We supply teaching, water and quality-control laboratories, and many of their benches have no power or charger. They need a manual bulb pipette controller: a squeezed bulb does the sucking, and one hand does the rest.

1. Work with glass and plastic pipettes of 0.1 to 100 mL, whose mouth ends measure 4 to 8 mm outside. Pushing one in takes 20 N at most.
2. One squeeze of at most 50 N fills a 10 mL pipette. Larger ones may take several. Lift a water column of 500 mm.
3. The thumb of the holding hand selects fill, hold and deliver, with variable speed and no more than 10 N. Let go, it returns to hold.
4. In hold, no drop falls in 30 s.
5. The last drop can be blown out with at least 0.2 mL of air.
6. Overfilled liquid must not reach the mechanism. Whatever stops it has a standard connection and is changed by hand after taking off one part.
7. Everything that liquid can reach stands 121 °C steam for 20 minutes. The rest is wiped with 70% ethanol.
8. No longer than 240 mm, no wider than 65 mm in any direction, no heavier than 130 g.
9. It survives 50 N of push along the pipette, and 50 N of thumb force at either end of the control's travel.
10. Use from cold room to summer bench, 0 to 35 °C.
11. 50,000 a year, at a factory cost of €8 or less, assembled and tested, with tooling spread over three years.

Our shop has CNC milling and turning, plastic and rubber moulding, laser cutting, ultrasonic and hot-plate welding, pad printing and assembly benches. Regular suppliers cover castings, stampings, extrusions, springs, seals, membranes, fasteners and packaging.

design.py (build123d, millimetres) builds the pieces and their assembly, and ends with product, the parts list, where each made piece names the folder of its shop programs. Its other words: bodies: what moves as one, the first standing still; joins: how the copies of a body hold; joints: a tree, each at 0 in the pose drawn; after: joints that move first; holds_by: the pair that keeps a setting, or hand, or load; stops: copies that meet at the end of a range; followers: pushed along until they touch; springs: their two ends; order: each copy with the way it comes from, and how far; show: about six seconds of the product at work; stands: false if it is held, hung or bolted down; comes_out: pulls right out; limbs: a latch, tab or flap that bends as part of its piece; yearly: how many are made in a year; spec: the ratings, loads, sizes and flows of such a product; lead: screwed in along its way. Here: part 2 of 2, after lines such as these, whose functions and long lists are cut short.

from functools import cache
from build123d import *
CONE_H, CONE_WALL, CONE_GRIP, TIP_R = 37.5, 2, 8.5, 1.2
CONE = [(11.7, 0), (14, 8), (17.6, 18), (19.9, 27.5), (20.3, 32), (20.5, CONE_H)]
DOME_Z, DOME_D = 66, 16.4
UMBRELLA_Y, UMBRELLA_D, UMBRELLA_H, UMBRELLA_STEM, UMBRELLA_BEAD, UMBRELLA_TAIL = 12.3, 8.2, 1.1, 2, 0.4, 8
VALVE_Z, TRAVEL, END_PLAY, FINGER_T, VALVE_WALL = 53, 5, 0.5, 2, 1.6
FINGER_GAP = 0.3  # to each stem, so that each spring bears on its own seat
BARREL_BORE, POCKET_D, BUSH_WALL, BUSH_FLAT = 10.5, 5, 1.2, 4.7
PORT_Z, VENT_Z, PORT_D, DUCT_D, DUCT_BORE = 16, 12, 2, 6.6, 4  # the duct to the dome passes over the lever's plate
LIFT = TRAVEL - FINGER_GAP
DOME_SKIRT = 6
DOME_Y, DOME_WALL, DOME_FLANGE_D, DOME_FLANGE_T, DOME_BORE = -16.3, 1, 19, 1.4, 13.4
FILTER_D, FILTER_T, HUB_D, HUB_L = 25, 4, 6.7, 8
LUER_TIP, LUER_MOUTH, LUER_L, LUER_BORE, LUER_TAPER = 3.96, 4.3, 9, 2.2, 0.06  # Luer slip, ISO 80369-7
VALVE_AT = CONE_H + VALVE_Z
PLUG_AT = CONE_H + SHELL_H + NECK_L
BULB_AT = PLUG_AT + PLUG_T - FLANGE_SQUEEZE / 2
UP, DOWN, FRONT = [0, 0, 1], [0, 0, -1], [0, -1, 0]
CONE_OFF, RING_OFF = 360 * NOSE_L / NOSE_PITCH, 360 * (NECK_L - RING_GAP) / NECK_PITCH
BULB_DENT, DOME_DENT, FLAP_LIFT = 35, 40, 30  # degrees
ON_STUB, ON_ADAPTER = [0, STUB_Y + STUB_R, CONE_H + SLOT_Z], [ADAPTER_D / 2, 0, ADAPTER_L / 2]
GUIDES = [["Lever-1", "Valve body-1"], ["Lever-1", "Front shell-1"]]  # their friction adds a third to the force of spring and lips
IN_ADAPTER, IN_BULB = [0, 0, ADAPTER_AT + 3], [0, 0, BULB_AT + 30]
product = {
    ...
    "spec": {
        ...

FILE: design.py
        "mates": [["Pipette adapter-1", "nose"], ["Filter-1", "luer male"], ["Filter-1", "luer female"]],
        # only overfilling wets adapter and filter, and they are taken out to be autoclaved; the range is that of the whole tool in use
        "wetted": ["Pipette adapter-1", "Filter-1"], "meets": ["water", "ethanol", "autoclave"], "range_c": [0, 35],
        "work": [{"drive": "lever", "by": "finger", "out": out, "travel": LIFT} for out in ("suction valve", "vent valve")],
        "loads": [{"joint": "lever", "newtons": 50}, {"on": "Pipette adapter-1", "newtons": 50, "way": UP, "at": IN_ADAPTER}],
        "flows": [
            {"of": "air", "bar": 0.1, "in": IN_ADAPTER, "out": IN_BULB, "open": {"lever": TRAVEL}, "shut": {"lever": 0}, "bore": 0.5},
            {"of": "air", "bar": 0.1, "in": [POCKET_D / 2 + VALVE_WALL / 2, 0, VALVE_AT - VENT_Z], "out": IN_ADAPTER,
             "open": {"lever": -TRAVEL}, "shut": {"lever": 0}, "bore": 0.5},
            {"of": "air", "bar": 0.1, "in": IN_BULB, "out": [UMBRELLA_D / 2, UMBRELLA_Y, PLUG_AT - 4], "open": {"exhaust": FLAP_LIFT}, "shut": {"exhaust": 0}, "bore": 0.5},
        ],
        "acts": [
            {"act": "squeeze bulb", "joint": "bulb", "from": 0, "to": BULB_DENT, "grip": "Bulb-1", "at": [0, 24, BULB_AT + 55], "hold": "Front shell-1",
             "by": ["Bulb-1", "back pressure"], "curve": [[0, 0], [7, 12], [20, 16], [BULB_DENT, 20]], "source": "worked"},
            {"act": "pipette in", "mate": "serological pipette", "from": 0, "to": 12, "grip": "Pipette adapter-1", "at": IN_ADAPTER, "hold": "Rear shell-1",
             "by": ["Pipette adapter-1"], "curve": [[0, 0], [6, 0], [9, 6], [12, 15]], "source": "worked"},
            {"act": "fill", "joint": "lever", "from": 0, "to": TRAVEL, "grip": "Lever-1", "at": ON_STUB, "hold": "Rear shell-1",
             "by": ["Valve spring-1", ["Valve stem-1", "Valve seat-1"], ["Valve stem-1", "Valve seat-3"], *GUIDES],
             "curve": [[0, 0], [FINGER_GAP, 0], [2 * FINGER_GAP, 6.1], [TRAVEL, 7.9]], "source": "worked"},
            {"act": "set level", "joint": "lever", "from": 0, "to": -1.5, "grip": "Lever-1", "at": ON_STUB, "hold": "Rear shell-1",
             "by": ["Valve spring-2", ["Valve stem-2", "Valve seat-2"], *GUIDES], "curve": [[0, 0], [-FINGER_GAP, 0], [-2 * FINGER_GAP, 5.4], [-1.5, 5.8]], "source": "worked"},
            {"act": "deliver", "joint": "lever", "from": 0, "to": -TRAVEL, "grip": "Lever-1", "at": ON_STUB, "hold": "Rear shell-1",
             "by": ["Valve spring-2", ["Valve stem-2", "Valve seat-2"], *GUIDES], "curve": [[0, 0], [-FINGER_GAP, 0], [-2 * FINGER_GAP, 5.4], [-TRAVEL, 7.3]], "source": "worked"},
            {"act": "blow out", "joint": "dome", "from": 0, "to": DOME_DENT, "grip": "Blow-out dome-1", "at": [0, DOME_Y - DOME_SKIRT - DOME_D / 2, CONE_H + DOME_Z],
             "hold": "Rear shell-1", "by": ["Blow-out dome-1", "back pressure"], "curve": [[0, 0], [12, 3], [DOME_DENT, 6]], "source": "worked"},
            {"act": "pipette out", "mate": "serological pipette", "from": 12, "to": 0, "grip": "Pipette adapter-1", "at": IN_ADAPTER, "hold": "Rear shell-1",
             "by": ["Pipette adapter-1"], "curve": [[12, 11], [9, 4], [6, 0], [0, 0]], "source": "worked"},
            {"act": "unscrew nose cone", "joint": "cone", "from": 0, "to": CONE_OFF, "grip": "Nose cone-1", "at": [CONE[-1][0], 0, CONE_H - 4], "hold": "Rear shell-1",
             "by": [["Nose cone-1", "Rear shell-1"], ["Nose cone-1", "Pipette adapter-1"]], "curve": [[0, 300], [15, 80], [100, 15], [CONE_OFF, 10]], "source": "worked"},
            {"act": "pull adapter and filter", "joint": "filter", "from": 0, "to": LUER_L, "grip": "Pipette adapter-1", "at": ON_ADAPTER, "hold": "Rear shell-1",
             "by": [["Filter socket-1", "Filter-1"]], "curve": [[0, 11], [4, 7], [6.5, 0], [LUER_L, 0]], "source": "worked"},
            {"act": "pull adapter off filter", "joint": "adapter", "from": 0, "to": HUB_L, "grip": "Pipette adapter-1", "at": ON_ADAPTER, "hold": "Filter-1",
             "by": [["Pipette adapter-1", "Filter-1"]], "curve": [[0, 25], [HUB_L, 0]], "source": "worked"},
            {"act": "tighten nose cone", "joint": "cone", "from": CONE_OFF, "to": 0, "grip": "Nose cone-1", "at": [CONE[-1][0], 0, CONE_H - 4], "hold": "Rear shell-1",
             "by": [["Nose cone-1", "Rear shell-1"], ["Nose cone-1", "Pipette adapter-1"]], "curve": [[CONE_OFF, 10], [100, 15], [15, 100], [0, 500]], "source": "worked"},
        ],
    },
}
